**Hand-over after the visit to a town road contractor**

They clear weeds from street verges and road banks in a hot, dusty river town. Two men with strimmers work beside traffic and slip on the banks. They want a remote-controlled tracked mower, so that the operator stands on firm ground. With their neighbours' orders we can sell 300 a year.

- Growth: weeds up to a metre high, with stones and wire hidden in them. Thrown stones must be contained, tested in the manner of ISO 5395.
- Cut at least 750 mm in one pass. Cutting height set from the transmitter, at least from 40 to 130 mm.
- Verges of 10 degrees all day; short climbs up banks of 45 degrees without rearing.
- At least 3.5 km/h. Radio control to 200 m.
- At most 1,450 wide, 1,550 long and 750 mm high, to suit their trailer and low branches. At most 500 kg.
- An hour and a half of hard work between fills. The truck carries petrol; there are no sockets at the roadside.
- Electric drives may run on up to 48 V nominal, the most that their workshop may service.
- The front must stand a push of 2,000 N.
- Blades must stop within 5 seconds of a stop command or loss of radio, and the machine must hold itself on the bank.
- A dead machine must be recoverable by crane or winch.
- Rain, dust and 40 °C.
- It must run on the rubber track that they stock: 180 wide, 72 pitch, 38 links.

Cost aim: 6,000 euros for material and labour. There is no money for press tools.

We are a steel fabricator with a small machine shop. The lathe swings 300 mm, and the deburring drum takes pieces up to 300 mm long.

---

## What the bank asks of the tracks

I plan with 400 kg. My piece-by-piece estimate is nearer 430 kg dry, so I check the drive at 440 kg with fuel. I allow a tenth of the ground force for rolling resistance.

The sprocket has 13 teeth, so the 72 mm pitch gives a working radius of 13 × 72 / 2π = 149 mm. A 45 degree climb needs 440 × 9.81 × (0.707 + 0.071) = 3,360 N, or 250 N m a side. A 10 degree verge needs 88 N m.

Each side gets a 48 V, 1.2 kW brushless motor on a 40:1 worm gearbox: 3.8 × 40 × 0.72 = 110 N m continuously and 280 N m for short peaks. That covers the verge's torque, but the bank only as an overload. Continuous torque ends at about 14 degrees. A motor for continuous 45 degree climbing would need more than twice the power, and so would its alternator.

## Where the blades go

The stocked track, round a sprocket and an idler 923 mm apart, is already 1,258 mm long. A deck ahead of it with two 450 mm blade circles side by side would make at least 1,708 mm, against 1,550 allowed. So the deck hangs between the tracks. The price is that the tracks run outside the cut, and one of them always flattens uncut growth.

A single 750 mm rotor at the engine's 3,300 rpm would run its tips at 130 m/s and need a reduction. Two rotors of 225 mm radius run at 78 m/s, straight from the engine. They stand 410 mm apart across and 210 mm along the machine. Their paths overlap by 40 mm, yet the tips pass about 9 mm apart. Each bar carries two swing blades of 450 HB wear steel, which fold back from a stone.

## Petrol for the blades, current for the tracks

The 16 hp engine gives 34 N m. The alternator takes about 11, which leaves 23 N m, or 8 kW, for cutting. Blade motors would draw some 170 A at 48 V, so a V-belt drives both spindles.

The engine rides on the deck. Fixed to the chassis, 292 mm from the nearer spindle, it would skew the belt by 9 degrees at each end of even the 90 mm height range asked for. A V-belt would climb out of its groove. On the deck, only cables and a fuel hose have to follow the lift.

A sprung idler keeps 185 N in the slack run. Full torque adds about 520 N, a tension ratio of 3.8. The usual design ratio of 5 at 180 degrees becomes 5^(152/180) = 3.9 at the clutch's 152 degrees of wrap, so there is little in hand. The engine's 38 N m peak asks for 4.1, so a stronger spring must be worked out. The bought electric clutch brakes the blades when its current goes.

## Lifting 120 kg and keeping it level

Four bell cranks with 170 mm arms form a parallelogram, so the deck stays level from 30 to 150 mm. Two actuators push on 140 mm arms. The deck weighs about 120 kg by estimate, so each pushes 120 × 9.81 × 170 / 140 / 2 = 715 N of its rated 2,000 N.

One actuator could lift the deck. But the deck doesn't float, so on a hump the machine may rest on its skids. One actuator holds 4,000 × 140 / 170 = 3,300 N at the deck, and the rest of the machine weighs (440 − 120) × 9.81 = 3,100 N, which leaves next to nothing for a jolt. Two hold 6,600 N. They use 99 of their 100 mm stroke. They have no position feedback: the cross tube keeps the cranks together, and the operator judges the height by eye.

## Frame, wheels and drive shafts

Two 6 mm S355 side plates, stiffened by box-tube rails and tied by a folded floor, the rear skirt and a cross member, carry everything. Three 8 mm outriggers a side hold each track beam.

The sprocket stands on the ground run. That puts the rear support at the very back, about 410 mm behind the estimated centre of mass, which lies 280 mm high with the deck up. The machine should rear only near 55 degrees.

The sprocket's middle is 43 mm outside a 6206 bearing in a cast housing; the gearbox carries the shaft's other end. A peak pull of 280 / 0.149 = 1,880 N loads that bearing with about 2,450 N, before the ground's push.

The bumper is 35 × 35 × 2 mm S355 tube. A push of 2,000 N at its very end acts 250 mm outside the bracket: 500 N m on 2,580 mm³ is 194 MPa.

## Making 300 a year without press tools

Sheet and plate parts are laser cut and, where needed, folded; most are then welded and powder coated. Pieces over 300 mm miss the drum, so the long outer sheets get their edges brushed by hand while flat.

Wheels, idlers and sprockets are sand cast in ductile iron; pulleys and bearing housings in grey iron. The 244 mm idler fits the lathe. The sprocket, 310 mm over its teeth, does not: its teeth stay as cast, and its hub is milled, bored and broached. Axles, pins and shafts are turned from bar. The 10 litre tank is rotationally moulded, which needs only a simple mould.

Gearmotors, engine, clutch, alternator, actuators, tracks, belts and bearings are bought.

## Supply, cables and the stop chain

Four 12 V lead blocks in series give 48 V, and a fifth starts the engine. The 2.5 kW alternator holds the four at 54.6 V, so they need no charge controller or battery management. The cost aim decides this against lithium.

Batteries, controllers and control board sit in the rear box under a hinged lid, cooled by two filtered fans. Leads to the deck leave through glands and have slack for the lift. The board's connectors are keyed by job.

The stop button opens the feed of all relay coils: the track brakes close, the blade clutch brakes and the ignition is earthed. Loss of radio does the same.

## Putting it together and getting back in

Chassis, deck and front cranks are welded and coated first. Wheels and track drives follow. The deck is built complete on the bench, except for its blades, then raised into the frame and pinned. Tracks, electrics, tank, lid, bumper and chassis curtains come next, and the blades last. To change the blade belt, a mechanic opens a door in front and two lids on the belt cover, and levers the idler back. The clutch stays on its shaft.

## Check against the brief

- **Cut:** met, 860 mm wide (750 asked) and 30 to 150 mm high (40 to 130).
- **Speed:** met, 75 rpm × 13 × 72 mm = 4.2 km/h (3.5 asked).
- **Size:** met, 1,300 × 1,365 × 645 mm (1,450 × 1,550 × 750 allowed). The antenna stays the highest point with the deck raised.
- **Mass:** met by estimate, about 440 of 500 kg with fuel; to be weighed.
- **10 degrees all day:** met on torque when driving straight, 88 of 110 N m. Turns draw on the peak. The straight climb alone takes about 2.4 of the alternator's 2.5 kW, so all-day supply at 40 °C isn't shown and has to be worked out.
- **45 degrees:** peak torque is enough on paper, 250 of 280 N m; how long the motors bear it, their maker must say. Grip, rearing and the engine's oil supply at that tilt are to be tested.
- **Working time:** to be tested. At full load I expect about 5.5 L/h, or 1.8 hours.
- **Radio:** the set is rated for 300 m; to be tested on the steel box.
- **Blade stop:** about 3 seconds by estimate; to be tested.
- **Holding on the bank:** spring-applied motor brakes, whose torque is still to be specified (at least 227 / 40 = 5.7 N m each at 45 degrees); to be tested.
- **Metre-high weeds and thrown stones:** to be tested, the stones in the manner of ISO 5395; hidden wire likewise. The slit front curtains have to let in the weeds and keep back the stones, and are the weak place. The deck's curtains end 7 mm below the blades, so at the 150 mm cut they leave 143 mm open above the ground, in front and behind. A second slit curtain therefore hangs from the chassis at each end, on the skirt and under the cross member, down to 30 mm above the ground. All four must pass both tests up to the highest cut.
- **Front push:** met for the tube, 194 of 355 MPa; the brackets are to be calculated, then proof loaded.
- **48 V limit and stocked track:** met. The track is 38 × 72 = 2,736 mm long, the line round its wheels 2,735.6. The tracks run on 48 V nominal; lift, blade clutch and starter run on 12 V.
- **Recovery:** met by crane, with two sling holes at 2,160 N each, some 7 MPa in the plate's edge; by winch, to be tested. The worm drive has no freewheel, so the tow eye drags a dead machine on locked tracks. That pull and the eye's weld need a sum first.
- **Rain, dust and heat:** to be tested, after a heat balance of the box, where motors and controllers warm the batteries.
- **Cost:** not costed; to be priced against the 6,000 euros before release. Lead batteries, direct belt drive, bought drives and laser-cut parts serve it.

design.py (build123d, millimetres) builds the pieces and their assembly, and ends with product, the parts list, where each made piece names the folder of its shop programs. Its other words: bodies: what moves as one, the first standing still; joins: how the copies of a body hold; joints: a tree, each at 0 in the pose drawn; stops: copies that meet at the end of a range; loops: pins that close a linkage; couples: gears, screws, belts and cables; rolls: how it runs on the floor; springs: their two ends; cables: drawn only; order: each copy with the way it comes from, and how far; show: about six seconds of the product at work; along: threaded on before the wire is fixed; bends: pressed aside as the other moves; yearly: how many are made in a year; spec: the ratings, loads, sizes and flows of such a product; drives: what moves each axis. Part 1 of 4:

FILE: design.py
"""Remote-controlled tracked mower. x is to the right, y forward from the skirt, z up from the ground."""

from functools import cache
from math import acos, asin, atan2, cos, degrees, dist, pi, radians, sin, sqrt, tan

from build123d import *


SIDES = (-1, 1)
CLEAR = {3: 3.4, 4: 4.5, 5: 5.5, 6: 6.6, 8: 9, 10: 11, 12: 13}  # clearance holes, ISO 273
CLINCH = {5: 6.4, 6: 8.75}  # holes for self-clinching nuts
PITCHES = {4: 0.7, 6: 1, 8: 1.25, 10: 1.5, 12: 1.75}
TAP_DRILL = {4: 3.3, 6: 5, 8: 6.8, 10: 8.5, 12: 10.2}
LEAD_IN = 0.5
EDGE_BREAK = 0.3  # brushed by hand onto the cut edges of outer sheets that are too long to tumble
THIN, SHEET, DECK_T, PLATE, SIDE_T, LINK_T = 2, 3, 4, 5, 6, 10  # steel gauges
PAD_T, PAD_GAP = 6, 4  # foam under clamps and straps, free and squeezed
SEAL_W, SEAL_T, SEAL_GAP = 8, 3, 2  # foam under the lid: width, free and squeezed

# Rubber tracks 180 x 72 x 38 and the wheels that they run on; places are (y, z)
TRACK_X, TRACK_W, TRACK_T, TRACK_LINKS = 560, 180, 38, 38
TRACK_CORD, TRACK_BAND, TRACK_HOLE, TREAD_SLANT = 12, 20, (22, 42), 25
GUIDE_GAP, GUIDE_W, GUIDE_H = 36, 20, 22
SPROCKET_R, TOOTH_R, TEETH, SPROCKET_W = 137, 155, 13, 18
SPROCKET = (117, TRACK_T + SPROCKET_R)  # it stands on the ground run, so that the machine climbs 45 degrees without rearing
SPROCKET_HUB, SPROCKET_NOSE, SPROCKET_NOSE_D, SPROCKET_RIM_R, SPROCKET_WEB = 25, 10, 42, 121, 10
SPROCKET_HOLES = (5, 76, 62)  # count, radius, diameter
WHEEL_R, IDLER_R, RIM_W, RIM_T, WEB_T = 60, 122, 32, 10, 12
WHEEL_HUB, IDLER_HUB = (33, 38), (36, 68)  # radius and width
IDLER_HOLES = (6, 73, 52)  # count, radius, diameter
WHEELS = [(335 + 165 * k, TRACK_T + WHEEL_R) for k in range(4)]
IDLER, ROLLER_Y = (1040, TRACK_T + IDLER_R), 560
WHEEL_BEARING, SPINDLE_BEARING, DRIVE_BEARING = (20, 47, 14), (25, 52, 15), (30, 62, 16)  # 6204, 6205, 6206
WHEEL_CLIP, SPINDLE_CLIP, DRIVE_CLIP = (49.5, 1.75), (55, 2), (65, 2)  # DIN 472 groove diameter and ring thickness
SHAFT_FIT, BORE_FIT = 0.01, 0.02  # interference of the ring that turns: k5 on shafts, N7 in bores
SLIDING_FIT = 0.01  # play of the ring that stands still: g6 on axles, H7 in bores
SPACER_L, SPACER_D = 21, 32  # between the 6205s of a spindle or track idler
BEARINGS_L = 2 * SPINDLE_BEARING[2] + SPACER_L
CLIP_PLAY, BEARING_LIP, AXLE_D, END_GAP, AXLE_THREAD = 0.1, 3, 26, 0.5, 24

# Chassis
HALF_W, FRAME_L, FRAME_LOW, SHOULDER_Z, GUARD_Y = 458, 1190, 115, 435, (620, 750)
INNER_W = HALF_W - SIDE_T
BELLY_Z, LIFTING_HOLE, LIFTING_AT, TOW_EYE = 100, 36, (545, 390), 36  # sling points beside the centre of mass, and the reach of the tow eye
SKIRT_Z, ARCH_Z, ARCH_TOP, ARCH_FOOT = (152, 485), 225, 240, 322
RAIL_W, RAIL_H, RAIL_TOP, CROSS, CROSS_T = 80, 30, 305, 50, 4
LOWER_RAIL = (40, 25, 3)  # backs the side plate where the outriggers end
GUSSET_W, GUSSET_TOP, GUSSET_DRAIN = 120, 320, 6  # at the rails' rear ends
RAIL_X, CROSS_Y, CROSS_Z = INNER_W - RAIL_W, FRAME_L - CROSS / 2, RAIL_TOP - CROSS / 2
BEAM_W, BEAM_Y, BEAM_Z, WHEEL_SLOT, TAKE_UP = 110, (280, 1100), (78, 188), 42, 50
AXLE_L = BEAM_W - 2 * PLATE - 0.6  # slides in between the folded legs, which the bolts then draw shut
OUTRIGGER_Y, ROLLER_BRACKET_L = (365, 680, 840), 150
OUTRIGGER_T = 8
OUTRIGGER_KNEE = (8, 220, 50)  # off the side plate, height, radius: it lets the track's top run deflect by 50
LUG, LUG_HOLE, LUG_BACK, ADJUSTER_L, BLOCK, BLOCK_T = (36, 32, 8), 18, 42, 80, 30, 26  # screw adjusters
BUMPER, BUMPER_L, BUMPER_Y, BUMPER_Z = 35, 1180, 1272, 335
BRACKET_X, BRACKET_W, BRACKET_BOLT, LAMP_X, SOCKET_WAY = 280, 120, 28, 140, 25

# Rear box
BOX_W, BOX_L, BAND_Z, CREASE_Z, PANEL_L, PANEL_ANGLE, TOP_ANGLE = 440, 520, 443, 494, 145, 48, 4
FLOOR_Z, WALL_Y, WALL_TOP = 290, 340, 579
APEX = (-THIN + PANEL_L * cos(radians(PANEL_ANGLE)), CREASE_Z + PANEL_L * sin(radians(PANEL_ANGLE)))
LID_SCREW_X, LID_SCREW_Z, LID_LIP = (-418, 0, 418), 456, 15
HINGE_X, HINGE_Y, HINGE_L, HINGE_HOLES, HINGE_T, HINGE_RISE = 340, 258, 75, (50, 34), 2.5, 6
GUTTER, DRAIN, FLOOR_DRAINS = (22, 18), 8, [(s * 270, 30) for s in SIDES]
VENT, VENTS = (60, 6), [(15 * k, 272) for k in range(-17, 18)]  # air outlet in the floor, as large as both fans
TIE_RISE, TIE_X, TIE_Y, LID_TIE = 10.5, 425, (480, 660, 860, 1060), -55  # cable tie mounts
PANEL_X, PANEL_UP, PANEL_HOLE = {"meter": -18, "key": 121, "stop": 239, "start": 343}, 100, 22.5  # IEC 60947-5-1, 22 mm
FAN, FAN_AT, FAN_T, FAN_HOLES, FILTER_T = 92, (286, 505), 25, 82.5, 6
GLANDS = [(s * x, z) for s in SIDES for x in (315, 410) for z in (360, 405)] + [(-362, 382), (-362, 428), (335, 510)]
BATTERY, BATTERY_Y, BATTERY_STEP, CLAMP_FOOT, CLAMP_W = (77, 181, 167), 115, 77, 220, 40  # 12 V 20 Ah
BATTERY_Z = FLOOR_Z + SHEET + THIN
PLATE_W, PLATE_Z, PLATE_Y, PLATE_FOOT, PLATE_T = 262, (320, 565), 312, 284, 4  # control plate
PLATE_SCREWS = [(s * PLATE_FOOT, z) for s in SIDES for z in (340, 545)]
# Units on the control plate: middle (x, z), and their M4 holes about it
CONTROLLER_AT, CONTROLLER_HOLES = [(s * 192, 430) for s in SIDES], [(u, v) for u in (-40, 40) for v in (-88, 88)]
UNIT_AT = {"Starter solenoid": (-103, 375), "Blade fuses": (-54, 375), "Contactor": (0, 375), "Converter": (85, 375), "Fuse box": (-112, 495), "Receiver": (112, 495)}
UNIT_HOLES = [(0, -38), (0, 38)]
BOARD, BOARD_AT, BOARD_T, STANDOFF = (180, 100), (0, 495), 2.4, 12
BOARD_HOLES = [(u * (BOARD[0] / 2 - 5), v * (BOARD[1] / 2 - 5)) for u in SIDES for v in SIDES]
SOCKETS = {"supply": (-72, -42), "solenoid": (-52, -42), "ignition": (-32, -42), "left actuator": (-12, -42), "right actuator": (8, -42), "contactor": (28, -42),
           "lamps": (48, -42), "clutch": (68, -42), "left fan": (-60, 43), "left drive": (-42, 43), "receiver": (-14, 43), "right drive": (12, 43), "stop": (30, 43),
           "start": (45, 43), "right fan": (60, 43)}  # keyed sockets on the board, of one kind for each job
ANTENNA_AT, ANTENNA_H, ANTENNA_TAB = (461, 495, 565), 80, 40  # upright, beside the lid's swing and above its ridge
TANK, TANK_Z, TANK_R, TANK_WALL = (280, 220, 186), 350, 15, 4  # 10 litres
NECK_AT, NECK_D, NECK_H, FILLER_D, OUTLET, OUTLET_D = (0, -25), 60, 28, 50, (0, 50), 14  # both in the top, on the centre line
PICKUP_HOSE, PICKUP_WEIGHT, PICKUP_GAP = (5, 8), (13, 25), 3  # bore and outside; diameter and length; above the floor
STRAP_X, STRAP_W, STRAP_FOOT, TANK_PLAY, SHELF_CHEEK = 85, 25, 18, 2, 110
TANK_Y = WALL_Y + SHEET

# Track drive: size 075 worm gearbox (28 bore, 95 spigot, M8 on 115) and a 110 frame motor
GEAR_FACE, GEAR_HUB, GEAR_SPIGOT, GEAR_PCD, GEAR_BORE, GEAR_RATIO = 56, 60, 95, 115, 28, 40
WORM_Y, MOTOR_Z, MOTOR_W, MOTOR_BOLT, MOTOR_SHAFT = 75, 112, 110, 45, 19
WORM_NECK, COLLAR_W, COLLAR_T = 80, 148, 4
HOUSING_FLANGE, HOUSING_D, HOUSING_RECESS, HOUSING_GAP = (140, 20), 80, 5, 3
DRIVE_FLOAT = 0.3  # of the 6206's outer ring, each way between lip and circlip: the gearbox's own bearings locate the shaft
GEAR_X = INNER_W - HOUSING_FLANGE[1] - GEAR_FACE
BEARING_X = TRACK_X - SPROCKET_HUB - SPROCKET_NOSE - DRIVE_BEARING[2]
HOUSING_L = TRACK_X - SPROCKET_HUB - HOUSING_GAP - GEAR_X - GEAR_FACE
COLLAR_D, SLIP, END_THREAD, END_WASHER = 38, 0.02, 24, (42, 12)
END_WASHER_T = 8  # bridges the bore of a sprocket, pulley or clutch under its bolt's preload
SPROCKET_BORE, PULLEY_BORE = DRIVE_BEARING[0] + 2 * SLIP, SPINDLE_BEARING[0] + 2 * SLIP  # F7, over the bearing seats
KEY, KEY_DEPTH, GEAR_KEY_L, SPROCKET_KEY_L, PULLEY_KEY_L = (8, 7), 4, 80, 45, 20  # DIN 6885 A

# Deck; places are (x, y)
CUT, CUT_RANGE, DECK_Z, DECK_LOW = 45, (30, 150), 130, 38
DECK_W, DECK_Y, DECK_FACET = 445, (230, 1000), 280
CURTAIN_T, CURTAIN_TOP, STRIP_W, CURTAIN_BOLT_Z = 5, 114, 22, 103
CURTAINS = {"rear": (550, 4), "front": (880, 6), "chassis": (900, 7)}  # width and number of bolts
CURTAIN_LOW, CURTAIN_ROW, CURTAIN_RAIL_Y = 30, 240, FRAME_L - CROSS + 10  # chassis curtains: lower edge, bolts, and the front one's rail
CURTAIN_END_BOLT = (262, -20)  # holds each end of the rear curtain, below the row
SKID_W, SKID_Y, SKID_ANGLE = 24, (405, 930), 30
BED_W, BED_Y, BED_Z, BED_FOOT = 296, (635, 905), 240, 314  # engine bed
RIB_T, RIB_TOP, DOOR, DOOR_SCREW = 8, 285, (480, 100), 266  # its two ribs, and the way for belt and arm through them
COVER_W, COVER_Y, COVER_Z = 290, (400, BED_Y[0] - RIB_T - 1), 232
COVER_BOLTS, BED_BOLTS = [[(s * BED_FOOT, y) for s in SIDES for y in row] for row in ((490, 595), (660, 770, 880))]
HATCH, HATCH_Z, HATCH_SCREW = (250, 70), 181, 140
HAND_HOLE, HAND_HOLES, HAND_HOLE_SCREW = (150, 160), [(s * 200, 512) for s in SIDES], 94  # over the left pulley and the idler's arm
SPINDLES, ENGINE, ALTERNATOR, CRANK_WAY = [(-205, 500), (205, 710)], (-95, 770), (206, 770), 50
BLADE_R, BLADE_PIVOT, BLADE_T, BLADE_PLAY, BAR_T, BAR_BOLT = 225, 140, 5, 0.5, 8, 28
BLADE_W, BLADE_TIP_W, BLADE_EDGE, BLADE_BEVEL = 50, 36, 52, 25
BAR_Z = CUT + BLADE_T + BLADE_PLAY
SPINDLE_FLANGE, SPINDLE_PILOT, SPINDLE_NECK = (80, 12), (20, 5), (32, 5.5)
SPINDLE_Z = BAR_Z + BAR_T + SPINDLE_FLANGE[1] + SPINDLE_NECK[1]  # underside of the lower bearing
QUILL_D, QUILL_FLANGE, QUILL_PCD, QUILL_ENDS = 70, (120, 14), 96, (-3.5, 57)  # spindle housing
PULLEY_Z = SPINDLE_Z + 2 * (SPINDLE_BEARING[2] + SPACER_L)
PULLEY_R, PULLEY_W, PULLEY_HUB_R, PULLEY_RIM_R = 68, 24, 24, 47
BELT, CHARGE_BELT, GROOVE_ANGLE, GROOVE_ROOM = (17, 11), (13, 8), 38, 3  # B and A sections, ISO 4183
ALTERNATOR_R, ALTERNATOR_EAR, ALTERNATOR_PAD, ALTERNATOR_TRAVEL = 38, 88, 66, 40
CRANK_D, CRANK_L, CRANK_STEP, CRANK_KEY, CRANK_KEY_L, ENGINE_BOLT = 25.4, 80.2, 6, 6.35, 63, 90  # 1 x 3-5/32 inch crankshaft, 1/4 inch key
CHARGE_Z = BED_Z - CRANK_STEP - PULLEY_W  # underside of the alternator's drive pulley, which the clutch clamps to the crankshaft's shoulder
CLUTCH_STOP, CLUTCH_LEAD, GROMMET_HOLE = (-125, 0), (-268, 700), 12  # from the crankshaft; on the bed
HOOD, HOOD_AT, HOOD_FOOT = (160, 190, 155), (196, 770), 111
HOOD_BOLTS = [(u, v * HOOD_FOOT) for u in (-55, 55) for v in SIDES]

# Sprung idler on the blade belt's slack side: 400 N at 180 keeps 185 N in it, enough for 34 N m at 152 degrees of wrap
ARM_PIVOT, ARM_L, ARM_ANGLE, ARM_Z, ARM_HUB = (230, 560), 220, 147, 190, (32, 66)
ARM_SWING = (-7, 10)  # degrees: 50 of slack to fit the belt, and 70 of take-up
ARM_SQUARE, ARM_SQUARE_AT, BELT_IDLER_R = 13, 45, 62.5  # a 1/2 inch square drive levers the arm back
SPRING_WIRE, SPRING_D, SPRING_SPAN, SPRING_EYE, SPRING_HOLE = 4, 32, 220, (180, 32), 8

# Deck lift: four bell cranks in a parallelogram, level at mid height
PIVOT_Y, PIVOT_Z, LIFT_ARM, TIE_ARM, PUSH_ARM, TUBE_ARM, CRANK_R = (590, 1090), 258, 170, 100, 140, 182, 19
BUSH, PIN_PLAY, SIDE_PLAY, TUBE = (16, 20, 12), 0.05, 0.4, (32, 3)  # bronze bush: ISO 4379 in the cranks, ISO 2795 in the idler's arm
PIVOT_FLOAT, PIVOT_HOLE, LUG_TAB = 2.5, 12.5, 30  # each bush floats along its pin, which takes up the scatter of three weldments
EYE_D, FORK_W, FORK_GAP, ROD_D, ACTUATOR_BASE = 10, 24, 12, 20, (790, PIVOT_Z + PUSH_ARM)
EYE_HOLE, PACKER = EYE_D + 0.1, (12, 80, 20)
PINS = {  # head across flats and height, shoulder diameter and length, thread size, shank length, threaded length
    "pivot": (24, 6, BUSH[0] - PIN_PLAY, BUSH[2] + PIVOT_FLOAT, 12, 27, 19),
    "arm": (24, 6, BUSH[0] - PIN_PLAY, ARM_HUB[1] + 3, 12, 27, 19),
    "actuator": (17, 5, EYE_D - PIN_PLAY, FORK_W + SIDE_PLAY, 8, 13.5, 12),
    "blade": (24, 5, 16, BLADE_T + BLADE_PLAY, 12, 25, 19),
}
EAR_X = RAIL_X - LINK_T
CRANK_X = EAR_X - PINS["pivot"][3] / 2
DECK_LUG_X = EAR_X - PINS["pivot"][3]
ACTUATOR_EAR_X = RAIL_X - PACKER[0] - LINK_T / 2
ACTUATOR_X = (CRANK_X + ACTUATOR_EAR_X) / 2  # the forks straddle crank and ear


def droop(cut):
    """Degrees by which the lift arms hang below level at this cutting height."""
    return degrees(asin((sum(CUT_RANGE) / 2 - cut) / LIFT_ARM))


def on_crank(pivot_y, u, v, cut=CUT):
    """(y, z) of the point of a bell crank that lies u ahead of and v above its pivot at mid height."""
    a = radians(droop(cut))
    return pivot_y + u * cos(a) - v * sin(a), PIVOT_Z + u * sin(a) + v * cos(a)


def actuator_length(cut):
    return dist(ACTUATOR_BASE, on_crank(PIVOT_Y[1], 0, PUSH_ARM, cut))


def top_z(y):
    """Height of the box's top, which falls toward the front."""
    return APEX[1] - (y - APEX[0]) * tan(radians(TOP_ANGLE))


def runs(wheels):
    """Angle of the outward normal of each straight run round wheels (u, v, r), anticlockwise; r < 0 presses from outside."""
    return [atan2(b[1] - a[1], b[0] - a[0]) - acos((a[2] - b[2]) / dist(a[:2], b[:2])) for a, b in zip(wheels, wheels[1:] + wheels[:1])]


def circle_of(count, r, start=0):
    return [(r * cos(radians(start + 360 * k / count)), r * sin(radians(start + 360 * k / count))) for k in range(count)]


def curtain_bolts(curtain):
    """About the middle of the row."""
    width, flaps = CURTAINS[curtain]
    ends = [(s * CURTAIN_END_BOLT[0], CURTAIN_END_BOLT[1]) for s in SIDES if curtain == "rear"]
    return [((k + 0.5) * width / flaps - width / 2, 0) for k in range(flaps)] + ends


TRACK_WHEELS = [(*SPROCKET, SPROCKET_R), (*IDLER, IDLER_R)]
TOP_RUN = runs(TRACK_WHEELS)[-1]
ROLLER = (ROLLER_Y, SPROCKET[1] + (SPROCKET_R - WHEEL_R - (ROLLER_Y - SPROCKET[0]) * cos(TOP_RUN)) / sin(TOP_RUN))
STATIONS = [*WHEELS, ROLLER]
ARM = Pos(*ARM_PIVOT, ARM_Z) * Rot(0, 0, ARM_ANGLE)
BELT_IDLER = tuple((ARM * Pos(ARM_L, 0)).position)[:2]
SPRING_ENDS = [ARM * Pos(SPRING_EYE[0], SPRING_EYE[1] + span, LINK_T / 2) for span in (SPRING_SPAN, 0)]
LIFT_PINS = [on_crank(y, -LIFT_ARM, 0) for y in PIVOT_Y]
TIE_PINS = [on_crank(y, 0, TIE_ARM) for y in PIVOT_Y]
PUSH_PIN = on_crank(PIVOT_Y[1], 0, PUSH_ARM)
TOP = Plane(Pos(0, HINGE_Y, top_z(HINGE_Y)) * Rot(-TOP_ANGLE, 0, 0))
PANEL = Plane(Pos(0, -THIN, CREASE_Z) * Rot(PANEL_ANGLE, 0, 0))
GEAR_BOLTS, QUILL_BOLTS = circle_of(4, GEAR_PCD / 2, 45), circle_of(4, QUILL_PCD / 2, 45)
MOTOR_BOLTS = [(u * MOTOR_BOLT, v * MOTOR_BOLT) for u in SIDES for v in SIDES]
ENGINE_BOLTS = [(u * ENGINE_BOLT, v * ENGINE_BOLT) for u in SIDES for v in SIDES]
ALTERNATOR_BOLTS = [(0, s * (ALTERNATOR_EAR - 14)) for s in SIDES]
HAND_HOLE_SCREWS = [(x, y + s * HAND_HOLE_SCREW) for x, y in HAND_HOLES for s in SIDES]
FAN_SCREWS = [(u * FAN_HOLES / 2, v * FAN_HOLES / 2) for u in SIDES for v in SIDES]
UNIT_SCREWS = [(x + u, z + v) for x, z in CONTROLLER_AT for u, v in CONTROLLER_HOLES] + [(x + u, z + v) for x, z in UNIT_AT.values() for u, v in UNIT_HOLES]
BOARD_POSTS = [(BOARD_AT[0] + u, BOARD_AT[1] + v) for u, v in BOARD_HOLES]
BUMPER_BOLTS = [s * BRACKET_X + u * BRACKET_BOLT for s in SIDES for u in SIDES]
STRAP_Y, STRAP_Z = TANK_Y + TANK[1] + TANK_PLAY + STRAP_FOOT, TANK_Z + TANK[2] + PAD_GAP + STRAP_FOOT


# ---------------------------------------------------------------- Sketches and features

CUT_AWAY, KEEP = Mode.SUBTRACT, Mode.INTERSECT


def outline(plane, corners):
    """A face through corners; a third number rounds that corner."""
    with BuildSketch(plane) as sketch:
        with BuildLine():
            Polyline([c[:2] for c in corners], close=True)
        make_face()
        for c in corners:
            if c[2:]:
                fillet(sketch.vertices().sort_by_distance(c[:2])[0], c[2])
    return sketch.sketch


def mirrored(half):
    """The corners of an outline that is symmetric about u = 0, from its right half."""
    return half + [(-c[0], *c[1:]) for c in reversed(half)]


def folded(line, t):
    """Corners of a folded section: the metal lies left of line; the inside radius is t, or a corner's third number."""
    ways = [(Vector(b[:2]) - Vector(a[:2])).normalized() for a, b in zip(line, line[1:])]
    near, far = [], []
    for c, a, b in zip(line, ways[:1] + ways, ways + ways[-1:]):
        across = Vector(-a.Y - b.Y, a.X + b.X) * t / (1 + a.dot(b))
        turn, r = a.cross(b).Z, c[2] if c[2:] else t
        radii = [(), ()] if abs(turn) < 1e-6 else [(r + t,), (r,)] if turn > 0 else [(r,), (r + t,)]
        near.append((*c[:2], *radii[0]))
        far.append((c[0] + across.X, c[1] + across.Y, *radii[1]))
    return near + far[::-1]


def prism(plane, corners, start, end, mode=Mode.ADD):
    """An outline extruded from start to end along the plane's normal."""
    extrude(outline(plane.offset(start), corners), end - start, dir=plane.z_dir, mode=mode)


def slab(plane, u, v, start, end, r=0, mode=Mode.ADD):
    """A rectangle u by v (each from, to) with corner radius r, extruded from start to end."""
    prism(plane, [(u[i], v[j], r)[:3 if r else 2] for i, j in ((0, 0), (1, 0), (1, 1), (0, 1))], start, end, mode)


def rounds(plane, d, start, end, at=((0, 0),), mode=Mode.ADD):
    with BuildSketch(plane.offset(start)) as sketch:
        with Locations(*at):
            Circle(d / 2)
    extrude(sketch.sketch, end - start, dir=plane.z_dir, mode=mode)


def holes(plane, d, start, end, at=((0, 0),)):
    rounds(plane, d, start, end, at, CUT_AWAY)


def slots(plane, length, w, start, end, at=((0, 0),), angle=0, mode=CUT_AWAY):
    with BuildSketch(plane.offset(start)) as sketch:
        with Locations(*at):
            SlotOverall(length, w, rotation=angle)
    extrude(sketch.sketch, end - start, dir=plane.z_dir, mode=mode)


def hexagon(flats, start, end, mode=Mode.ADD):
    prism(Plane.XY, circle_of(6, flats / sqrt(3)), start, end, mode)


def turned(profile, mode=Mode.ADD):
    """A profile of (r, z) corners revolved about z."""
    revolve(outline(Plane.XZ, profile), Axis.Z, mode=mode)


def tapped(d, depth, z, way):
    """A blind tapped hole on the axis, from the face at z; way is +1 or -1, into the metal."""
    r, floor = TAP_DRILL[d] / 2, depth + 4 * PITCHES[d]
    turned([(u, z + way * w) for u, w in ((0, 0), (d / 2, 0), (d / 2, depth), (r, depth), (r, floor), (0, floor + r * tan(radians(20))))], CUT_AWAY)


def hub_keyway(bore, key, start, end):
    """Keyway toward +x in a bore; key is (width, depth beyond the bore)."""
    slab(Plane.XY, (0, bore / 2 + key[1]), about(key[0]), start, end, mode=CUT_AWAY)


def shaft_keyway(d, length, z, w=KEY[0], depth=KEY_DEPTH):
    slots(Plane.YZ, length, w, d / 2 - depth, d, [(0, z)], 90)


def break_edges(sheet, t):
    """Chamfers outline and slots on both faces of a sheet t thick; round holes stay square, for screws and clinch nuts."""
    normals = {}
    for face in sheet.faces():
        for edge in face.edges():
            normals.setdefault(edge, []).append(face.normal_at(edge @ 0.5))
    sharp = [edge for edge, beside in normals.items() if beside[0].dot(beside[-1]) < 0.9]
    chamfer([edge for edge in sharp if not edge.is_closed and abs(edge.length - t) > 0.01], EDGE_BREAK)


def about(size, middle=0):
    return middle - size / 2, middle + size / 2


def loop(wheels, out=0):
    """The closed line round wheels, out beyond their rims."""
    angles, edges = runs(wheels), []
    for k, (wheel, following) in enumerate(zip(wheels, wheels[1:] + wheels[:1])):
        wrap = (angles[k] - angles[k - 1]) % (2 * pi) - 2 * pi * (wheel[2] < 0)
        points = [(w[0] + (w[2] + out) * cos(a), w[1] + (w[2] + out) * sin(a))
                  for w, a in ((wheel, angles[k - 1]), (wheel, angles[k] - wrap / 2), (wheel, angles[k]), (following, angles[k]))]
        edges += [Edge.make_three_point_arc(*points[:3]), Edge.make_line(*points[2:])]
    return Wire(edges)


XY, YZ, XZ = Plane.XY, Plane.YZ, Plane.XZ  # XZ looks to the rear: its depths are -y
HUB_KEY = (KEY[0], 3.3)


# ---------------------------------------------------------------- Chassis

@cache
def make_side_plate(brushed=True):
    with BuildPart() as p:
        prism(YZ, [(SHEET, SKIRT_Z[0]), (60, BELLY_Z, 20), (180, BELLY_Z, 20), (230, FRAME_LOW, 20), (FRAME_L - 90, FRAME_LOW, 20),
                   (FRAME_L, RAIL_TOP - 90, 20), (FRAME_L, RAIL_TOP), (GUARD_Y[1], RAIL_TOP, 20), (GUARD_Y[0], SHOULDER_Z, 20), (SHEET, SHOULDER_Z)], *about(SIDE_T))
        holes(YZ, HOUSING_D + LEAD_IN, *about(SIDE_T), [SPROCKET])
        holes(YZ, CLEAR[8], *about(SIDE_T), [(SPROCKET[0] + u, SPROCKET[1] + v) for u, v in GEAR_BOLTS])
        holes(YZ, LIFTING_HOLE, *about(SIDE_T), [LIFTING_AT])
        # Ways for a socket to the inner axle bolts
        holes(YZ, 34, *about(SIDE_T), [ROLLER])
        slots(YZ, TAKE_UP + 34, 34, *about(SIDE_T), [IDLER])
        if brushed:
            break_edges(p, SIDE_T)
    return p.part


@cache
def make_skirt(brushed=True):
    with BuildPart() as p:
        prism(XZ, mirrored([(ARCH_TOP, ARCH_Z, 60), (ARCH_FOOT, SKIRT_Z[0], 20), (HALF_W, SKIRT_Z[0], 5), (HALF_W, SHOULDER_Z + THIN),
                            (BOX_W, SHOULDER_Z + THIN), (BOX_W, SKIRT_Z[1])]), -SHEET, 0)
        holes(XZ, CLINCH[6], -SHEET, 0, [(x, LID_SCREW_Z) for x in LID_SCREW_X] + [(x, CURTAIN_ROW) for x, _ in curtain_bolts("chassis")])
        if brushed:
            break_edges(p, SHEET)
    return p.part


@cache
def make_box_floor():
    """Floor and front wall of the electrics box."""
    wall, floor = (-TANK_Y, -WALL_Y), (FLOOR_Z, FLOOR_Z + SHEET)
    with BuildPart() as p:
        prism(YZ, folded([(SHEET, FLOOR_Z), (TANK_Y, FLOOR_Z), (TANK_Y, WALL_TOP)], SHEET), -INNER_W, INNER_W)
        for s in SIDES:
            slab(XZ, about(2 * (INNER_W - BOX_W + THIN), s * INNER_W), (SHOULDER_Z, WALL_TOP), *wall, mode=CUT_AWAY)
            slab(XY, about(MOTOR_W + 16, s * (GEAR_X - 4)), about(MOTOR_W + 6, SPROCKET[0] + WORM_Y), *floor, 5, CUT_AWAY)
        holes(XY, CLEAR[8], *floor, [(s * CLAMP_FOOT, BATTERY_Y) for s in SIDES])
        holes(XZ, 16.5, *wall, GLANDS)
        holes(XZ, CLEAR[6], *wall, PLATE_SCREWS)
        holes(XZ, CLINCH[6], *wall, [(s * STRAP_X, STRAP_Z) for s in SIDES])
        holes(XY, DRAIN, *floor, FLOOR_DRAINS)
        slots(XY, *VENT, *floor, VENTS, 90)
    return p.part


def lid_peak(depth):
    """(y, z) of the lid's ridge, so far under its outer face."""
    return folded([(HINGE_Y, top_z(HINGE_Y)), APEX, (-THIN, CREASE_Z)], depth)[4][:2]


def box_side(s, brushed):
    """Side of the box, with a foot that closes the step to the side plate, a fan grille and slots along the tank."""
    inner, under = BOX_W - THIN, (THIN + SEAL_GAP) / cos(radians(TOP_ANGLE))
    peak = lid_peak(THIN + SEAL_GAP)
    with BuildPart() as p:
        prism(XZ, folded([(inner, APEX[1]), (inner, SHOULDER_Z), (HALF_W, SHOULDER_Z)], THIN), -BOX_L, -SHEET)
        prism(YZ, [(SHEET, SHOULDER_Z), (BOX_L, SHOULDER_Z), (BOX_L, top_z(BOX_L), 15), (HINGE_Y + 2, top_z(HINGE_Y + 2)), (HINGE_Y + 2, top_z(HINGE_Y + 2) - under),
                   (*peak, 5), (SHEET, peak[1] - (peak[0] - SHEET) * tan(radians(PANEL_ANGLE)))], 0, HALF_W, KEEP)
        holes(YZ, CLEAR[4], inner, BOX_W, [(FAN_AT[0] + u, FAN_AT[1] + v) for u, v in FAN_SCREWS])
        with BuildSketch(YZ.offset(inner)):
            with Locations(FAN_AT):
                for r, span in ((13, 45), (23, 62), (33, 70), (43, 74)):
                    for middle in range(0, 360, 90):
                        SlotArc(Edge.make_circle(r, start_angle=middle - span / 2, end_angle=middle + span / 2), 6)
        extrude(amount=THIN, mode=CUT_AWAY)
        slots(YZ, 90, 8, inner, BOX_W, [(375 + 20 * k, FAN_AT[1]) for k in range(7)], 90)
        slots(YZ, 2 * DRAIN, DRAIN, inner, BOX_W, [tuple(TOP.from_local_coords((0, 0, THIN + DRAIN / 2 - GUTTER[1])))[1:]], -TOP_ANGLE)
        if s < 0:
            mirror(about=YZ, mode=Mode.REPLACE)
        if brushed:
            break_edges(p, THIN)
    return p.part


@cache
def make_left_box_side(brushed=True):
    return box_side(-1, brushed)


@cache
def make_right_box_side(brushed=True):
    return box_side(1, brushed)


def hinge_screws(leaf):
    """Places on the top's plane; leaf is -1 on the lid and 1 on the fixed top."""
    return [(s * HINGE_X + u * HINGE_HOLES[0] / 2, leaf * HINGE_HOLES[1] / 2) for s in SIDES for u in SIDES]


@cache
def make_box_top(brushed=True):
    front = TANK_Y + THIN
    with BuildPart() as p:
        prism(YZ, folded([(front, top_z(front) - 15), (front, top_z(front)), (HINGE_Y + 2, top_z(HINGE_Y + 2))], THIN), THIN - BOX_W, BOX_W - THIN)
        holes(TOP, CLINCH[5], -THIN - 1, 1, hinge_screws(1))
        if brushed:
            break_edges(p, THIN)
    return p.part


@cache
def make_gutter():
    """Lies under the hinge gap and leads rain out through the box's sides."""
    w, depth = GUTTER[0] / 2, GUTTER[1]
    with BuildPart() as p:
        prism(YZ, folded([(-w, -THIN - SEAL_GAP), (-w, -depth), (w, -depth), (w, -THIN)], THIN), THIN - BOX_W, BOX_W - THIN)
    return p.part


@cache
def make_lid(brushed=True):
    """Its lower edge is turned out, as a grip and a drip edge."""
    with BuildPart() as p:
        prism(YZ, folded([(HINGE_Y - 2, top_z(HINGE_Y - 2)), APEX, (-THIN, CREASE_Z), (-THIN, BAND_Z + THIN), (-THIN - LID_LIP, BAND_Z + THIN)], THIN), -BOX_W, BOX_W)
        holes(TOP, CLINCH[5], -THIN - 1, 1, hinge_screws(-1))
        holes(PANEL, PANEL_HOLE, -THIN - 1, 1, [(x, PANEL_UP) for x in PANEL_X.values()])
        holes(XZ, CLEAR[6], 0, THIN, [(x, LID_SCREW_Z) for x in LID_SCREW_X])
        if brushed:
            break_edges(p, THIN)
    return p.part


@cache
def make_antenna_tab():
    """From the middle of the antenna's seat."""
    w = ANTENNA_TAB / 2
    with BuildPart() as p:
        prism(XY, [(BOX_W - ANTENNA_AT[0], -w), (w, -w, 10), (w, w, 10), (BOX_W - ANTENNA_AT[0], w)], -SHEET, 0)
        holes(XY, 12.5, -SHEET, 0)
    return p.part


def box_tube(plane, w, h, wall, start, end):
    slab(plane, about(w), about(h), start, end, 2 * wall)
    slab(plane, about(w - 2 * wall), about(h - 2 * wall), start, end, wall, CUT_AWAY)


RAIL_Y = TANK_Y + SIDE_T
RAIL_L = FRAME_L - CROSS - RAIL_Y


@cache
def make_rail():
    """Side rail."""
    with BuildPart() as p:
        box_tube(XZ, RAIL_W, RAIL_H, THIN, *about(RAIL_L))
    return p.part


@cache
def make_lower_rail():
    with BuildPart() as p:
        box_tube(XZ, *LOWER_RAIL, *about(RAIL_L))
    return p.part


@cache
def make_rail_gusset():
    """From the side plate inward. It shuts the rear ends of both rails, which drain through it, and leads their torque into the box's wall."""
    (w, h, wall), under = LOWER_RAIL, RAIL_TOP - RAIL_H
    low = under - h - SIDE_T
    with BuildPart() as p:
        prism(XZ, [(0, low), (0, GUSSET_TOP), (-GUSSET_W, GUSSET_TOP, 10), (-GUSSET_W, FLOOR_Z - SIDE_T, 10), (-w - SIDE_T, low, 10)], *about(SIDE_T))
        holes(XZ, GUSSET_DRAIN, *about(SIDE_T), [(-RAIL_W / 2, under + THIN + GUSSET_DRAIN / 2), (-w / 2, under - h + wall + GUSSET_DRAIN / 2)])
    return p.part


CROSS_HOLES = [(x, CLEAR[10]) for x in BUMPER_BOLTS] + [(s * LAMP_X, CLEAR[8]) for s in SIDES]


@cache
def make_cross_member():
    """Front cross member; behind each bolt is a way for a socket."""
    with BuildPart() as p:
        box_tube(YZ, CROSS, CROSS, CROSS_T, -INNER_W, INNER_W)
        for x, size in CROSS_HOLES:
            holes(XZ, size, -CROSS, 0, [(x, 0)])
            holes(XZ, SOCKET_WAY, 0, CROSS, [(x, 0)])
    return p.part


@cache
def make_bumper():
    with BuildPart() as p:
        box_tube(YZ, BUMPER, BUMPER, THIN, *about(BUMPER_L))
    return p.part


@cache
def make_bumper_bracket():
    """Forked arm of the bumper."""
    w, front, low = BRACKET_W / 2, BUMPER_Y + BUMPER, RAIL_TOP - CROSS
    with BuildPart() as p:
        prism(XY, folded([(-w, front), (-w, FRAME_L), (w, FRAME_L), (w, front)], PLATE), low, BUMPER_Z + BUMPER)
        prism(YZ, [(FRAME_L, low), (FRAME_L + 40, low, 10), (front, BUMPER_Z - 12, 5), (front, BUMPER_Z), (BUMPER_Y, BUMPER_Z), (BUMPER_Y, BUMPER_Z + BUMPER),
                   (BUMPER_Y - 12, BUMPER_Z + BUMPER, 5), (FRAME_L + 30, RAIL_TOP, 10), (FRAME_L, RAIL_TOP)], -w, w, KEEP)
        holes(XZ, CLEAR[10], -FRAME_L - PLATE, -FRAME_L, [(s * BRACKET_BOLT, CROSS_Z) for s in SIDES])
    return p.part


@cache
def make_track_beam(brushed=True):
    w, (rear, front), (low, top) = BEAM_W / 2, BEAM_Y, BEAM_Z
    with BuildPart() as p:
        prism(XZ, folded([(w, low), (w, top), (-w, top), (-w, low)], PLATE), -front, -rear)
        prism(YZ, [(rear, low, 10), (front - 40, low, 20), (front, low + 50, 20), (front, top), (rear, top)], -w, w, KEEP)
        holes(YZ, CLEAR[12], -w, w, WHEELS)
        slots(YZ, TAKE_UP + CLEAR[12], CLEAR[12], -w, w, [IDLER])
        slots(XY, 2 * WHEEL_R + 10, WHEEL_SLOT, top - PLATE, top, [(0, ROLLER_Y)], 90)
        slots(XY, 2 * IDLER_R + TAKE_UP + 10, WHEEL_SLOT, top - PLATE, top, [(0, IDLER[0])], 90)
        slab(XY, about(IDLER_HUB[1] + 4), (IDLER[0] - TAKE_UP / 2 - IDLER_HUB[0] - 4, front + 20), top - PLATE, top, 10, CUT_AWAY)
        if brushed:
            break_edges(p, PLATE)
    return p.part


@cache
def make_outrigger():
    """Rib from the side plate over the track beam; its tip lies on the wall between the two rails."""
    beam, top, tip = TRACK_X - BEAM_W / 2 - HALF_W, BEAM_Z[1], RAIL_TOP - RAIL_H + SHEET
    with BuildPart() as p:
        prism(XZ, [(0, FRAME_LOW + 5), (beam, FRAME_LOW + 5), (beam, top), (beam + BEAM_W - 15, top), (beam + BEAM_W - 15, top + 10, 5),
                   OUTRIGGER_KNEE, (OUTRIGGER_KNEE[0], tip, 5), (0, tip)], *about(OUTRIGGER_T))
    return p.part


@cache
def make_roller_bracket():
    w, end, low, top = BEAM_W / 2, ROLLER_BRACKET_L / 2 + 10, BEAM_Z[1], ROLLER[1] + 22
    with BuildPart() as p:
        prism(XZ, folded([(-w, top), (-w, low), (w, low), (w, top)], PLATE), -end, end)
        prism(YZ, mirrored([(end, low), (end, low + 30, 5), (25, top, 15)]), -w, w, KEEP)
        holes(YZ, CLEAR[12], -w, w, [(0, ROLLER[1])])
        slots(XY, 2 * WHEEL_R + 10, WHEEL_SLOT, low, low + PLATE, angle=90)
    return p.part


@cache
def make_adjuster_lug():
    """Welded abutment of a tensioning screw, for tracks and alternator alike, with room for a ring spanner."""
    with BuildPart() as p:
        prism(XY, mirrored([(LUG[0] / 2, -LUG_HOLE), (LUG[0] / 2, LUG[1] - LUG_HOLE, 8)]), *about(LUG[2]))
        holes(XY, CLEAR[10], *about(LUG[2]))
    return p.part


@cache
def make_adjuster_block():
    """Clamps the idler's axle in its slot and takes the tensioning screw's tip."""
    with BuildPart() as p:
        slab(XY, about(BLOCK), about(BLOCK), 0, BLOCK_T)
        holes(XY, CLEAR[12], 0, BLOCK_T)
    return p.part


# ---------------------------------------------------------------- Inside the box

@cache
def make_battery_tray():
    w = BATTERY[1] / 2 + 2 * THIN
    with BuildPart() as p:
        prism(YZ, folded([(-w, 20), (-w, 0), (w, 0), (w, 20)], THIN), *about(5 * BATTERY_STEP))
    return p.part


@cache
def make_battery_clamp():
    w, top, foot = 2.5 * BATTERY_STEP + PAD_GAP, THIN + BATTERY[2] + PAD_GAP, CLAMP_FOOT + 14
    with BuildPart() as p:
        prism(XZ, folded([(-foot, 0), (-w, 0), (-w, top), (w, top), (w, 0), (foot, 0)], SHEET), *about(CLAMP_W))
        holes(XY, CLEAR[8], 0, SHEET, [(s * CLAMP_FOOT, 0) for s in SIDES])
    return p.part


COLLAR_OUTLINE = mirrored([(MOTOR_W / 2, MOTOR_W / 2, 8), (MOTOR_W / 2, 0), (COLLAR_W / 2, 0), (COLLAR_W / 2, COLLAR_W / 2, 5)])


@cache
def make_motor_collar():
    """Half of the rubber collar that shuts the floor round a motor's flange."""
    with BuildPart() as p:
        prism(XY, COLLAR_OUTLINE, 0, COLLAR_T)
    return p.part


@cache
def make_control_plate():
    foot, w, back = PLATE_FOOT + 12, PLATE_W - PLATE_T, PLATE_Y + PLATE_T
    face = (-back, -PLATE_Y)
    with BuildPart() as p:
        prism(XY, folded([(foot, WALL_Y), (w, WALL_Y), (w, back), (-w, back), (-w, WALL_Y), (-foot, WALL_Y)], PLATE_T), *PLATE_Z)
        holes(XZ, 4, *face, UNIT_SCREWS)  # tapped M4
        holes(XZ, 4.2, *face, BOARD_POSTS)
        holes(XZ, CLINCH[6], -WALL_Y, PLATE_T - WALL_Y, PLATE_SCREWS)
    return p.part


@cache
def make_control_board():
    with BuildPart() as p:
        slab(XY, about(BOARD[0]), about(BOARD[1]), 0, BOARD_T)
        holes(XY, 3.2, 0, BOARD_T, BOARD_HOLES)
    return p.part


@cache
def make_tank_shelf():
    """A cradle, whose cheeks are welded to the box's wall."""
    w, edge, top = TANK[0] / 2 + TANK_PLAY, TANK_Y + TANK[1] - TANK_R, TANK_Z + SHELF_CHEEK
    with BuildPart() as p:
        prism(XZ, folded([(w, top), (w, TANK_Z), (-w, TANK_Z), (-w, top)], SHEET), -edge, -TANK_Y)
        prism(YZ, [(TANK_Y, 0), (edge, 0), (edge, TANK_Z + 30, 10), (TANK_Y + 25, top, 10), (TANK_Y, top)], -w - SHEET, w + SHEET, KEEP)
        for s in SIDES:
            slab(XY, about(36, s * STRAP_X), (edge - 10, STRAP_Y + 12), TANK_Z - SHEET, TANK_Z, 5)
        holes(XY, CLINCH[6], TANK_Z - SHEET, TANK_Z, [(s * STRAP_X, STRAP_Y) for s in SIDES])
    return p.part


@cache
def make_tank_strap():
    edge, top = TANK_Y + TANK[1] + TANK_PLAY, TANK_Z + TANK[2] + PAD_GAP
    with BuildPart() as p:
        prism(YZ, folded([(TANK_Y, STRAP_Z + 9), (TANK_Y, top), (edge, top, TANK_R), (edge, TANK_Z), (STRAP_Y + 10, TANK_Z)], THIN), *about(STRAP_W))
        holes(XY, CLEAR[6], TANK_Z, TANK_Z + THIN, [(0, STRAP_Y)])
        holes(XZ, CLEAR[6], -TANK_Y - THIN, -TANK_Y, [(0, STRAP_Z)])
    return p.part


def tank_body(inset=0):
    """The closed skin of the tank, or the room inset inside it."""
    with BuildPart() as p:
        slab(XY, about(TANK[0] - 2 * inset), about(TANK[1] - 2 * inset), inset, TANK[2] - inset)
        fillet(p.edges(), TANK_R - inset)
    return p.part


@cache
def make_fuel_tank():
    skin, room = tank_body(), tank_body(TANK_WALL)
    with BuildPart() as p:
        add(skin)
        add(room, mode=CUT_AWAY)
        holes(XY, FILLER_D, TANK[2] / 2, TANK[2], [NECK_AT])
        holes(XY, OUTLET_D, TANK[2] / 2, TANK[2], [OUTLET])
    return p.part


# ---------------------------------------------------------------- Running gear

def cast_section(hub_r, hub_w, web, rim_r, rim_w):
    """Upper face of a cast wheel from the hub out to the inside of the rim."""
    return [(hub_r - 1, hub_w / 2), (hub_r + 1, web / 2, 4), (rim_r - 2, web / 2, 3), (rim_r, rim_w / 2)]


def flipped(profile):
    return [(c[0], -c[1], *c[2:]) for c in reversed(profile)]


def bearing_bore(bearing, fit, clip, bottom, seat, groove, top):
    """From the mouth down: lead-in, circlip groove from groove up, seat down to seat, lip down to bottom."""
    r, g = (bearing[1] + fit) / 2, clip[0] / 2
    return [(r + LEAD_IN, top), (r, top - LEAD_IN), (r, groove + clip[1] + CLIP_PLAY), (g, groove + clip[1] + CLIP_PLAY), (g, groove), (r, groove),
            (r, seat), (r - BEARING_LIP, seat), (r - BEARING_LIP, bottom)]


WHEEL_BORE = bearing_bore(WHEEL_BEARING, -BORE_FIT, WHEEL_CLIP, -WHEEL_HUB[1] / 2, -WHEEL_BEARING[2], WHEEL_BEARING[2], WHEEL_HUB[1] / 2)
# The idlers take the track's pull and the side force of a skid turn, on the spindles' bearings and spacers, with rows 36 apart
IDLER_SEAT = AXLE_L / 2 - SPACER_L - BEARINGS_L
IDLER_BORE = bearing_bore(SPINDLE_BEARING, -BORE_FIT, SPINDLE_CLIP, -IDLER_HUB[1] / 2, IDLER_SEAT, IDLER_SEAT + BEARINGS_L, IDLER_HUB[1] / 2)


def wheel(r, hub, bore, lightening=None):
    face = cast_section(*hub, WEB_T, r - RIM_T, RIM_W) + [(r - 1, RIM_W / 2), (r, RIM_W / 2 - 1)]
    with BuildPart() as p:
        turned(face + flipped(face) + bore[::-1])
        if lightening:
            holes(XY, lightening[2], *about(RIM_W), circle_of(*lightening[:2]))
    return p.part


@cache
def make_road_wheel():
    return wheel(WHEEL_R, WHEEL_HUB, WHEEL_BORE)


@cache
def make_idler():
    return wheel(IDLER_R, IDLER_HUB, IDLER_BORE, IDLER_HOLES)


def sprocket_outline():
    """Teeth that pass between the steel links of a 72 mm track; the links lie in the roots."""
    root, tip = asin(18 / SPROCKET_R), asin(7 / TOOTH_R)
    tooth = ((SPROCKET_R, -root, 5), (TOOTH_R, -tip, 5), (TOOTH_R, tip, 5), (SPROCKET_R, root, 5), (SPROCKET_R + 0.2, pi / TEETH, 100))
    return [(r * cos(2 * pi * k / TEETH + a), r * sin(2 * pi * k / TEETH + a), blend) for k in range(TEETH) for r, a, blend in tooth]


SPROCKET_FACE = cast_section(30, 2 * SPROCKET_HUB, SPROCKET_WEB, SPROCKET_RIM_R, SPROCKET_W)


@cache
def make_sprocket():
    r, inner = SPROCKET_BORE / 2, -SPROCKET_HUB - SPROCKET_NOSE
    face = SPROCKET_FACE + [(TOOTH_R + 5, SPROCKET_W / 2)]
    with BuildPart() as p:
        turned(face + flipped(face) + [(SPROCKET_NOSE_D / 2, -SPROCKET_HUB), (SPROCKET_NOSE_D / 2, inner), (r + LEAD_IN, inner), (r, inner + LEAD_IN), (r, SPROCKET_HUB)])
        prism(XY, sprocket_outline(), inner, SPROCKET_HUB, KEEP)
        holes(XY, SPROCKET_HOLES[2], *about(SPROCKET_W), circle_of(*SPROCKET_HOLES[:2], 36))
        hub_keyway(2 * r, HUB_KEY, inner, SPROCKET_HUB)
    return p.part


def stepped(*steps):
    """Profile of a shaft from steps (diameter, from, to), with a lead-in at each end."""
    line = [(d / 2, z) for d, *ends in steps for z in ends]
    (r0, z0), (r1, z1) = line[0], line[-1]
    return [(r0 - LEAD_IN, z0), (r0, z0 + LEAD_IN), *line[1:-1], (r1, z1 - LEAD_IN), (r1 - LEAD_IN, z1)]


def shaft(profile, bore=0):
    turned([(bore / 2, profile[0][1]), *profile, (bore / 2, profile[-1][1])])


def bush(profile, bore):
    with BuildPart() as p:
        shaft(profile, bore)
    return p.part


AXLE = stepped((AXLE_D, -AXLE_L / 2, -WHEEL_BEARING[2]), (WHEEL_BEARING[0] - SLIDING_FIT, -WHEEL_BEARING[2], AXLE_L / 2 - END_GAP))
IDLER_AXLE = stepped((SPACER_D, -AXLE_L / 2, IDLER_SEAT), (SPINDLE_BEARING[0] - SLIDING_FIT, IDLER_SEAT, AXLE_L / 2 - END_GAP))
AXLE_SLEEVE = stepped((AXLE_D, 0, AXLE_L / 2 - WHEEL_BEARING[2])), WHEEL_BEARING[0] + 0.2


def axle(profile):
    with BuildPart() as p:
        shaft(profile)
        tapped(12, AXLE_THREAD, profile[0][1], 1)
        tapped(12, AXLE_THREAD, profile[-1][1], -1)
    return p.part


@cache
def make_axle():
    return axle(AXLE)


@cache
def make_idler_axle():
    return axle(IDLER_AXLE)


@cache
def make_axle_sleeve():
    return bush(*AXLE_SLEEVE)

# Along the drive shaft from the middle of the gearbox
DRIVE_SHAFT = stepped((GEAR_BORE - SLIP, END_GAP - GEAR_HUB, GEAR_HUB), (COLLAR_D, GEAR_HUB, BEARING_X - GEAR_X),
                      (DRIVE_BEARING[0] + SHAFT_FIT, BEARING_X - GEAR_X, TRACK_X + SPROCKET_HUB - END_GAP - GEAR_X))
DRIVE_KEYS = [(GEAR_BORE, GEAR_KEY_L, 0), (DRIVE_BEARING[0], SPROCKET_KEY_L, TRACK_X - GEAR_X - SPROCKET_NOSE / 2)]


@cache
def make_drive_shaft():
    with BuildPart() as p:
        shaft(DRIVE_SHAFT)
        tapped(10, END_THREAD, DRIVE_SHAFT[0][1], 1)
        tapped(10, END_THREAD, DRIVE_SHAFT[-1][1], -1)
        for key in DRIVE_KEYS:
            shaft_keyway(*key)
    return p.part


# Along the axle housing from the gearbox's face
DRIVE_SEAT = BEARING_X - GEAR_X - GEAR_FACE
DRIVE_GROOVE = DRIVE_SEAT + DRIVE_BEARING[2] + DRIVE_FLOAT
HOUSING_BORE = bearing_bore(DRIVE_BEARING, SLIDING_FIT, DRIVE_CLIP, HOUSING_RECESS, DRIVE_SEAT - DRIVE_FLOAT, DRIVE_GROOVE, HOUSING_L)


@cache
def make_axle_housing():
    """Carries the gearbox on the side plate and the bearing beside the sprocket, and keeps weeds off the shaft."""
    (flange, t), r = HOUSING_FLANGE, HOUSING_D / 2
    with BuildPart() as p:
        turned([(GEAR_SPIGOT / 2 + LEAD_IN, 0), (flange / 2, 0), (flange / 2, t), (r, t), (r, HOUSING_L - 1), (r - 1, HOUSING_L), *HOUSING_BORE,
                (GEAR_SPIGOT / 2, HOUSING_RECESS), (GEAR_SPIGOT / 2, LEAD_IN)])
        holes(XY, CLEAR[8], 0, t, GEAR_BOLTS)
    return p.part


@cache
def make_end_washer():
    with BuildPart() as p:
        rounds(XY, END_WASHER[0], 0, END_WASHER_T)
        holes(XY, END_WASHER[1], 0, END_WASHER_T)
    return p.part


# ---------------------------------------------------------------- Deck

CHAMFER_Y = DECK_Y[0] + DECK_W - DECK_FACET
WALL_END = DECK_Y[1] - 2 * DECK_T
SKID_NOSE = (WALL_END, DECK_LOW + (WALL_END - SKID_Y[1]) * tan(radians(SKID_ANGLE)))


@cache
def make_deck_top(brushed=True):
    lip = CURTAIN_TOP - STRIP_W
    with BuildPart() as p:
        prism(YZ, folded([(DECK_Y[1], lip), (DECK_Y[1], DECK_Z), (DECK_Y[0], DECK_Z)], DECK_T), -DECK_W, DECK_W)
        prism(XY, mirrored([(DECK_FACET, DECK_Y[0], 2 * DECK_T), (DECK_W, CHAMFER_Y, 2 * DECK_T), (DECK_W, DECK_Y[1])]), 0, DECK_Z, KEEP)
        through = (DECK_Z - DECK_T, DECK_Z)
        holes(XY, QUILL_D + LEAD_IN, *through, SPINDLES)
        holes(XY, CLEAR[8], *through, COVER_BOLTS + BED_BOLTS + [(x + u, y + v) for x, y in SPINDLES for u, v in QUILL_BOLTS])
        holes(XY, PIVOT_HOLE, *through, [ARM_PIVOT])
        holes(XY, CRANK_WAY, *through, [ENGINE])  # for a socket on the clutch's bolt
        for s in SIDES:
            for y, _ in LIFT_PINS:
                slab(XY, about(LINK_T + 0.4, s * (DECK_LUG_X - LINK_T / 2)), about(LUG_TAB + 0.4, y), *through, mode=CUT_AWAY)
        holes(XZ, CLEAR[6], -DECK_Y[1], DECK_T - DECK_Y[1], [(x, CURTAIN_BOLT_Z + v) for x, v in curtain_bolts("front")])
        if brushed:
            break_edges(p, DECK_T)
    return p.part


@cache
def make_deck_wall(brushed=True):
    """One strip round the sides and the rear; clippings leave under the rear curtain."""
    half = [(DECK_FACET, DECK_Y[0]), (DECK_W, CHAMFER_Y), (DECK_W, WALL_END)]
    rear = (-DECK_Y[0] - DECK_T, -DECK_Y[0])
    with BuildPart() as p:
        prism(XY, folded([(-x, y) for x, y in reversed(half)] + half, DECK_T), DECK_LOW, DECK_Z - DECK_T)
        slab(XZ, about(2 * DECK_FACET - 80), (0, CURTAIN_TOP - STRIP_W - 10), *rear, 10, CUT_AWAY)
        holes(XZ, CLEAR[6], *rear, [(x, CURTAIN_BOLT_Z + v) for x, v in curtain_bolts("rear")])
        prism(YZ, [(0, DECK_LOW), (SKID_Y[1], DECK_LOW, PLATE), SKID_NOSE, (SKID_NOSE[0], DECK_Z), (0, DECK_Z)], -DECK_W, DECK_W, KEEP)
        if brushed:
            break_edges(p, DECK_T)
    return p.part


@cache
def make_deck_skid(brushed=True):
    """Rides over humps and keeps the wall's edge out of the ground."""
    with BuildPart() as p:
        prism(YZ, folded([SKID_NOSE, (SKID_Y[1], DECK_LOW), (SKID_Y[0], DECK_LOW)], PLATE), *about(SKID_W))
        if brushed:
            break_edges(p, PLATE)
    return p.part


def curtain_outline(which):
    return mirrored([(CURTAINS[which][0] / 2, DECK_LOW - CURTAIN_BOLT_Z, 3), (CURTAINS[which][0] / 2, STRIP_W / 2, 3)])


def curtain(which):
    """Rubber sheet; the front one is slit into flaps that let the weeds in."""
    (width, flaps), bolts = CURTAINS[which], curtain_bolts(which)
    with BuildPart() as p:
        prism(XY, curtain_outline(which), 0, CURTAIN_T)
        holes(XY, CLEAR[6], 0, CURTAIN_T, bolts)
        if which == "front":
            slots(XY, 100, 5, 0, CURTAIN_T, [(x + width / flaps / 2, DECK_LOW - CURTAIN_BOLT_Z) for x, _ in bolts[:-1]], 90)
    return p.part


def curtain_strip(which, brushed):
    """The rear one has a leg down each end."""
    w, half, low = CURTAINS[which][0] / 2, STRIP_W / 2, CURTAIN_END_BOLT[1] - STRIP_W / 2
    leg = [(CURTAIN_END_BOLT[0] - half, -half, 3), (CURTAIN_END_BOLT[0] - half, low, 3), (w, low, 3)] if which == "rear" else [(w, -half, 3)]
    with BuildPart() as p:
        prism(XY, mirrored([*leg, (w, half, 3)]), 0, SHEET)
        holes(XY, CLEAR[6], 0, SHEET, curtain_bolts(which))
        if brushed:
            break_edges(p, SHEET)
    return p.part


@cache
def make_rear_curtain():
    return curtain("rear")


@cache
def make_front_curtain():
    return curtain("front")


@cache
def make_rear_strip(brushed=True):
    return curtain_strip("rear", brushed)


@cache
def make_front_strip(brushed=True):
    return curtain_strip("front", brushed)


@cache
def make_curtain_rail(brushed=True):
    """Carries the front chassis curtain under the cross member."""
    depth = (-CURTAIN_RAIL_Y - SHEET, -CURTAIN_RAIL_Y)
    with BuildPart() as p:
        slab(XZ, about(CURTAINS["chassis"][0]), (CURTAIN_ROW - STRIP_W / 2, RAIL_TOP - CROSS), *depth)
        holes(XZ, CLINCH[6], *depth, [(x, CURTAIN_ROW) for x, _ in curtain_bolts("chassis")])
        if brushed:
            break_edges(p, SHEET)
    return p.part


@cache
def make_chassis_curtain():
    """Alike at both ends; its slits miss those of the deck's front curtain."""
    (width, flaps), bolts, low = CURTAINS["chassis"], curtain_bolts("chassis"), CURTAIN_LOW - CURTAIN_ROW
    with BuildPart() as p:
        slab(XY, about(width), (low, STRIP_W / 2), 0, CURTAIN_T, 3)
        holes(XY, CLEAR[6], 0, CURTAIN_T, bolts)
        slots(XY, 2 * (-low - STRIP_W), 5, 0, CURTAIN_T, [(x + width / flaps / 2, low) for x, _ in bolts[:-1]], 90)
    return p.part


@cache
def make_chassis_strip(brushed=True):
    return curtain_strip("chassis", brushed)


def hat(half_w, top, t):
    """Section of a folded channel that stands on the deck on two flanges."""
    w, foot = half_w - t, BED_FOOT + 14
    return folded([(-foot, DECK_Z), (-w, DECK_Z), (-w, top - t), (w, top - t), (w, DECK_Z), (foot, DECK_Z)], t)


@cache
def make_engine_bed():
    """Carries engine and alternator, between two ribs that keep its modes above 100 Hz."""
    top, (ax, ay) = (BED_Z - PLATE, BED_Z), ALTERNATOR
    with BuildPart() as p:
        prism(XZ, hat(BED_W, BED_Z, PLATE), -BED_Y[1], -BED_Y[0])
        holes(XY, CLEAR[8], DECK_Z, DECK_Z + PLATE, BED_BOLTS)
        holes(XY, 2 * PULLEY_R + 10, *top, [ENGINE])
        holes(XY, CLEAR[10], *top, [(ENGINE[0] + u, ENGINE[1] + v) for u, v in ENGINE_BOLTS])
        holes(XY, CLEAR[8], *top, [(ENGINE[0] + CLUTCH_STOP[0], ENGINE[1] + CLUTCH_STOP[1])])
        holes(XY, GROMMET_HOLE, *top, [CLUTCH_LEAD])
        slots(XY, 2 * ALTERNATOR_R + 6 + ALTERNATOR_TRAVEL, 2 * ALTERNATOR_R + 6, *top, [ALTERNATOR])
        slots(XY, CLEAR[8] + ALTERNATOR_TRAVEL, CLEAR[8], *top, [(ax + u, ay + v) for u, v in ALTERNATOR_BOLTS])
        holes(XY, CLINCH[6], *top, [(HOOD_AT[0] + u, HOOD_AT[1] + v) for u, v in HOOD_BOLTS])
    return p.part


@cache
def make_bed_rib():
    with BuildPart() as p:
        prism(XZ, mirrored([(DOOR[0] / 2, DECK_Z + DOOR[1], 20), (DOOR[0] / 2, DECK_Z), (BED_W, DECK_Z), (BED_W, BED_Z + 10, 10), (BED_W - 50, RIB_TOP, 20)]), *about(RIB_T))
        holes(XZ, 6, *about(RIB_T), [(s * DOOR_SCREW, HATCH_Z) for s in SIDES])  # tapped M6
    return p.part


@cache
def make_belt_cover():
    """Guards the belt behind the engine bed."""
    (rear, front), inset, top = COVER_Y, 3 * THIN, (COVER_Z - THIN, COVER_Z)
    with BuildPart() as p:
        prism(XZ, hat(COVER_W, COVER_Z, THIN), -front, -rear - inset)
        prism(YZ, folded([(front, COVER_Z), (rear, COVER_Z), (rear, DECK_Z + 1)], THIN), inset - COVER_W, COVER_W - inset)
        holes(XY, CLEAR[8], DECK_Z, DECK_Z + THIN, COVER_BOLTS)
        for x, y in HAND_HOLES:
            slab(XY, about(HAND_HOLE[0], x), about(HAND_HOLE[1], y), *top, 20, CUT_AWAY)
        holes(XY, CLINCH[6], *top, HAND_HOLE_SCREWS)
        slab(XZ, about(HATCH[0]), about(HATCH[1], HATCH_Z), -rear - THIN, -rear, 5, CUT_AWAY)
        holes(XZ, CLINCH[6], -rear - THIN, -rear, [(s * HATCH_SCREW, HATCH_Z) for s in SIDES])
    return p.part
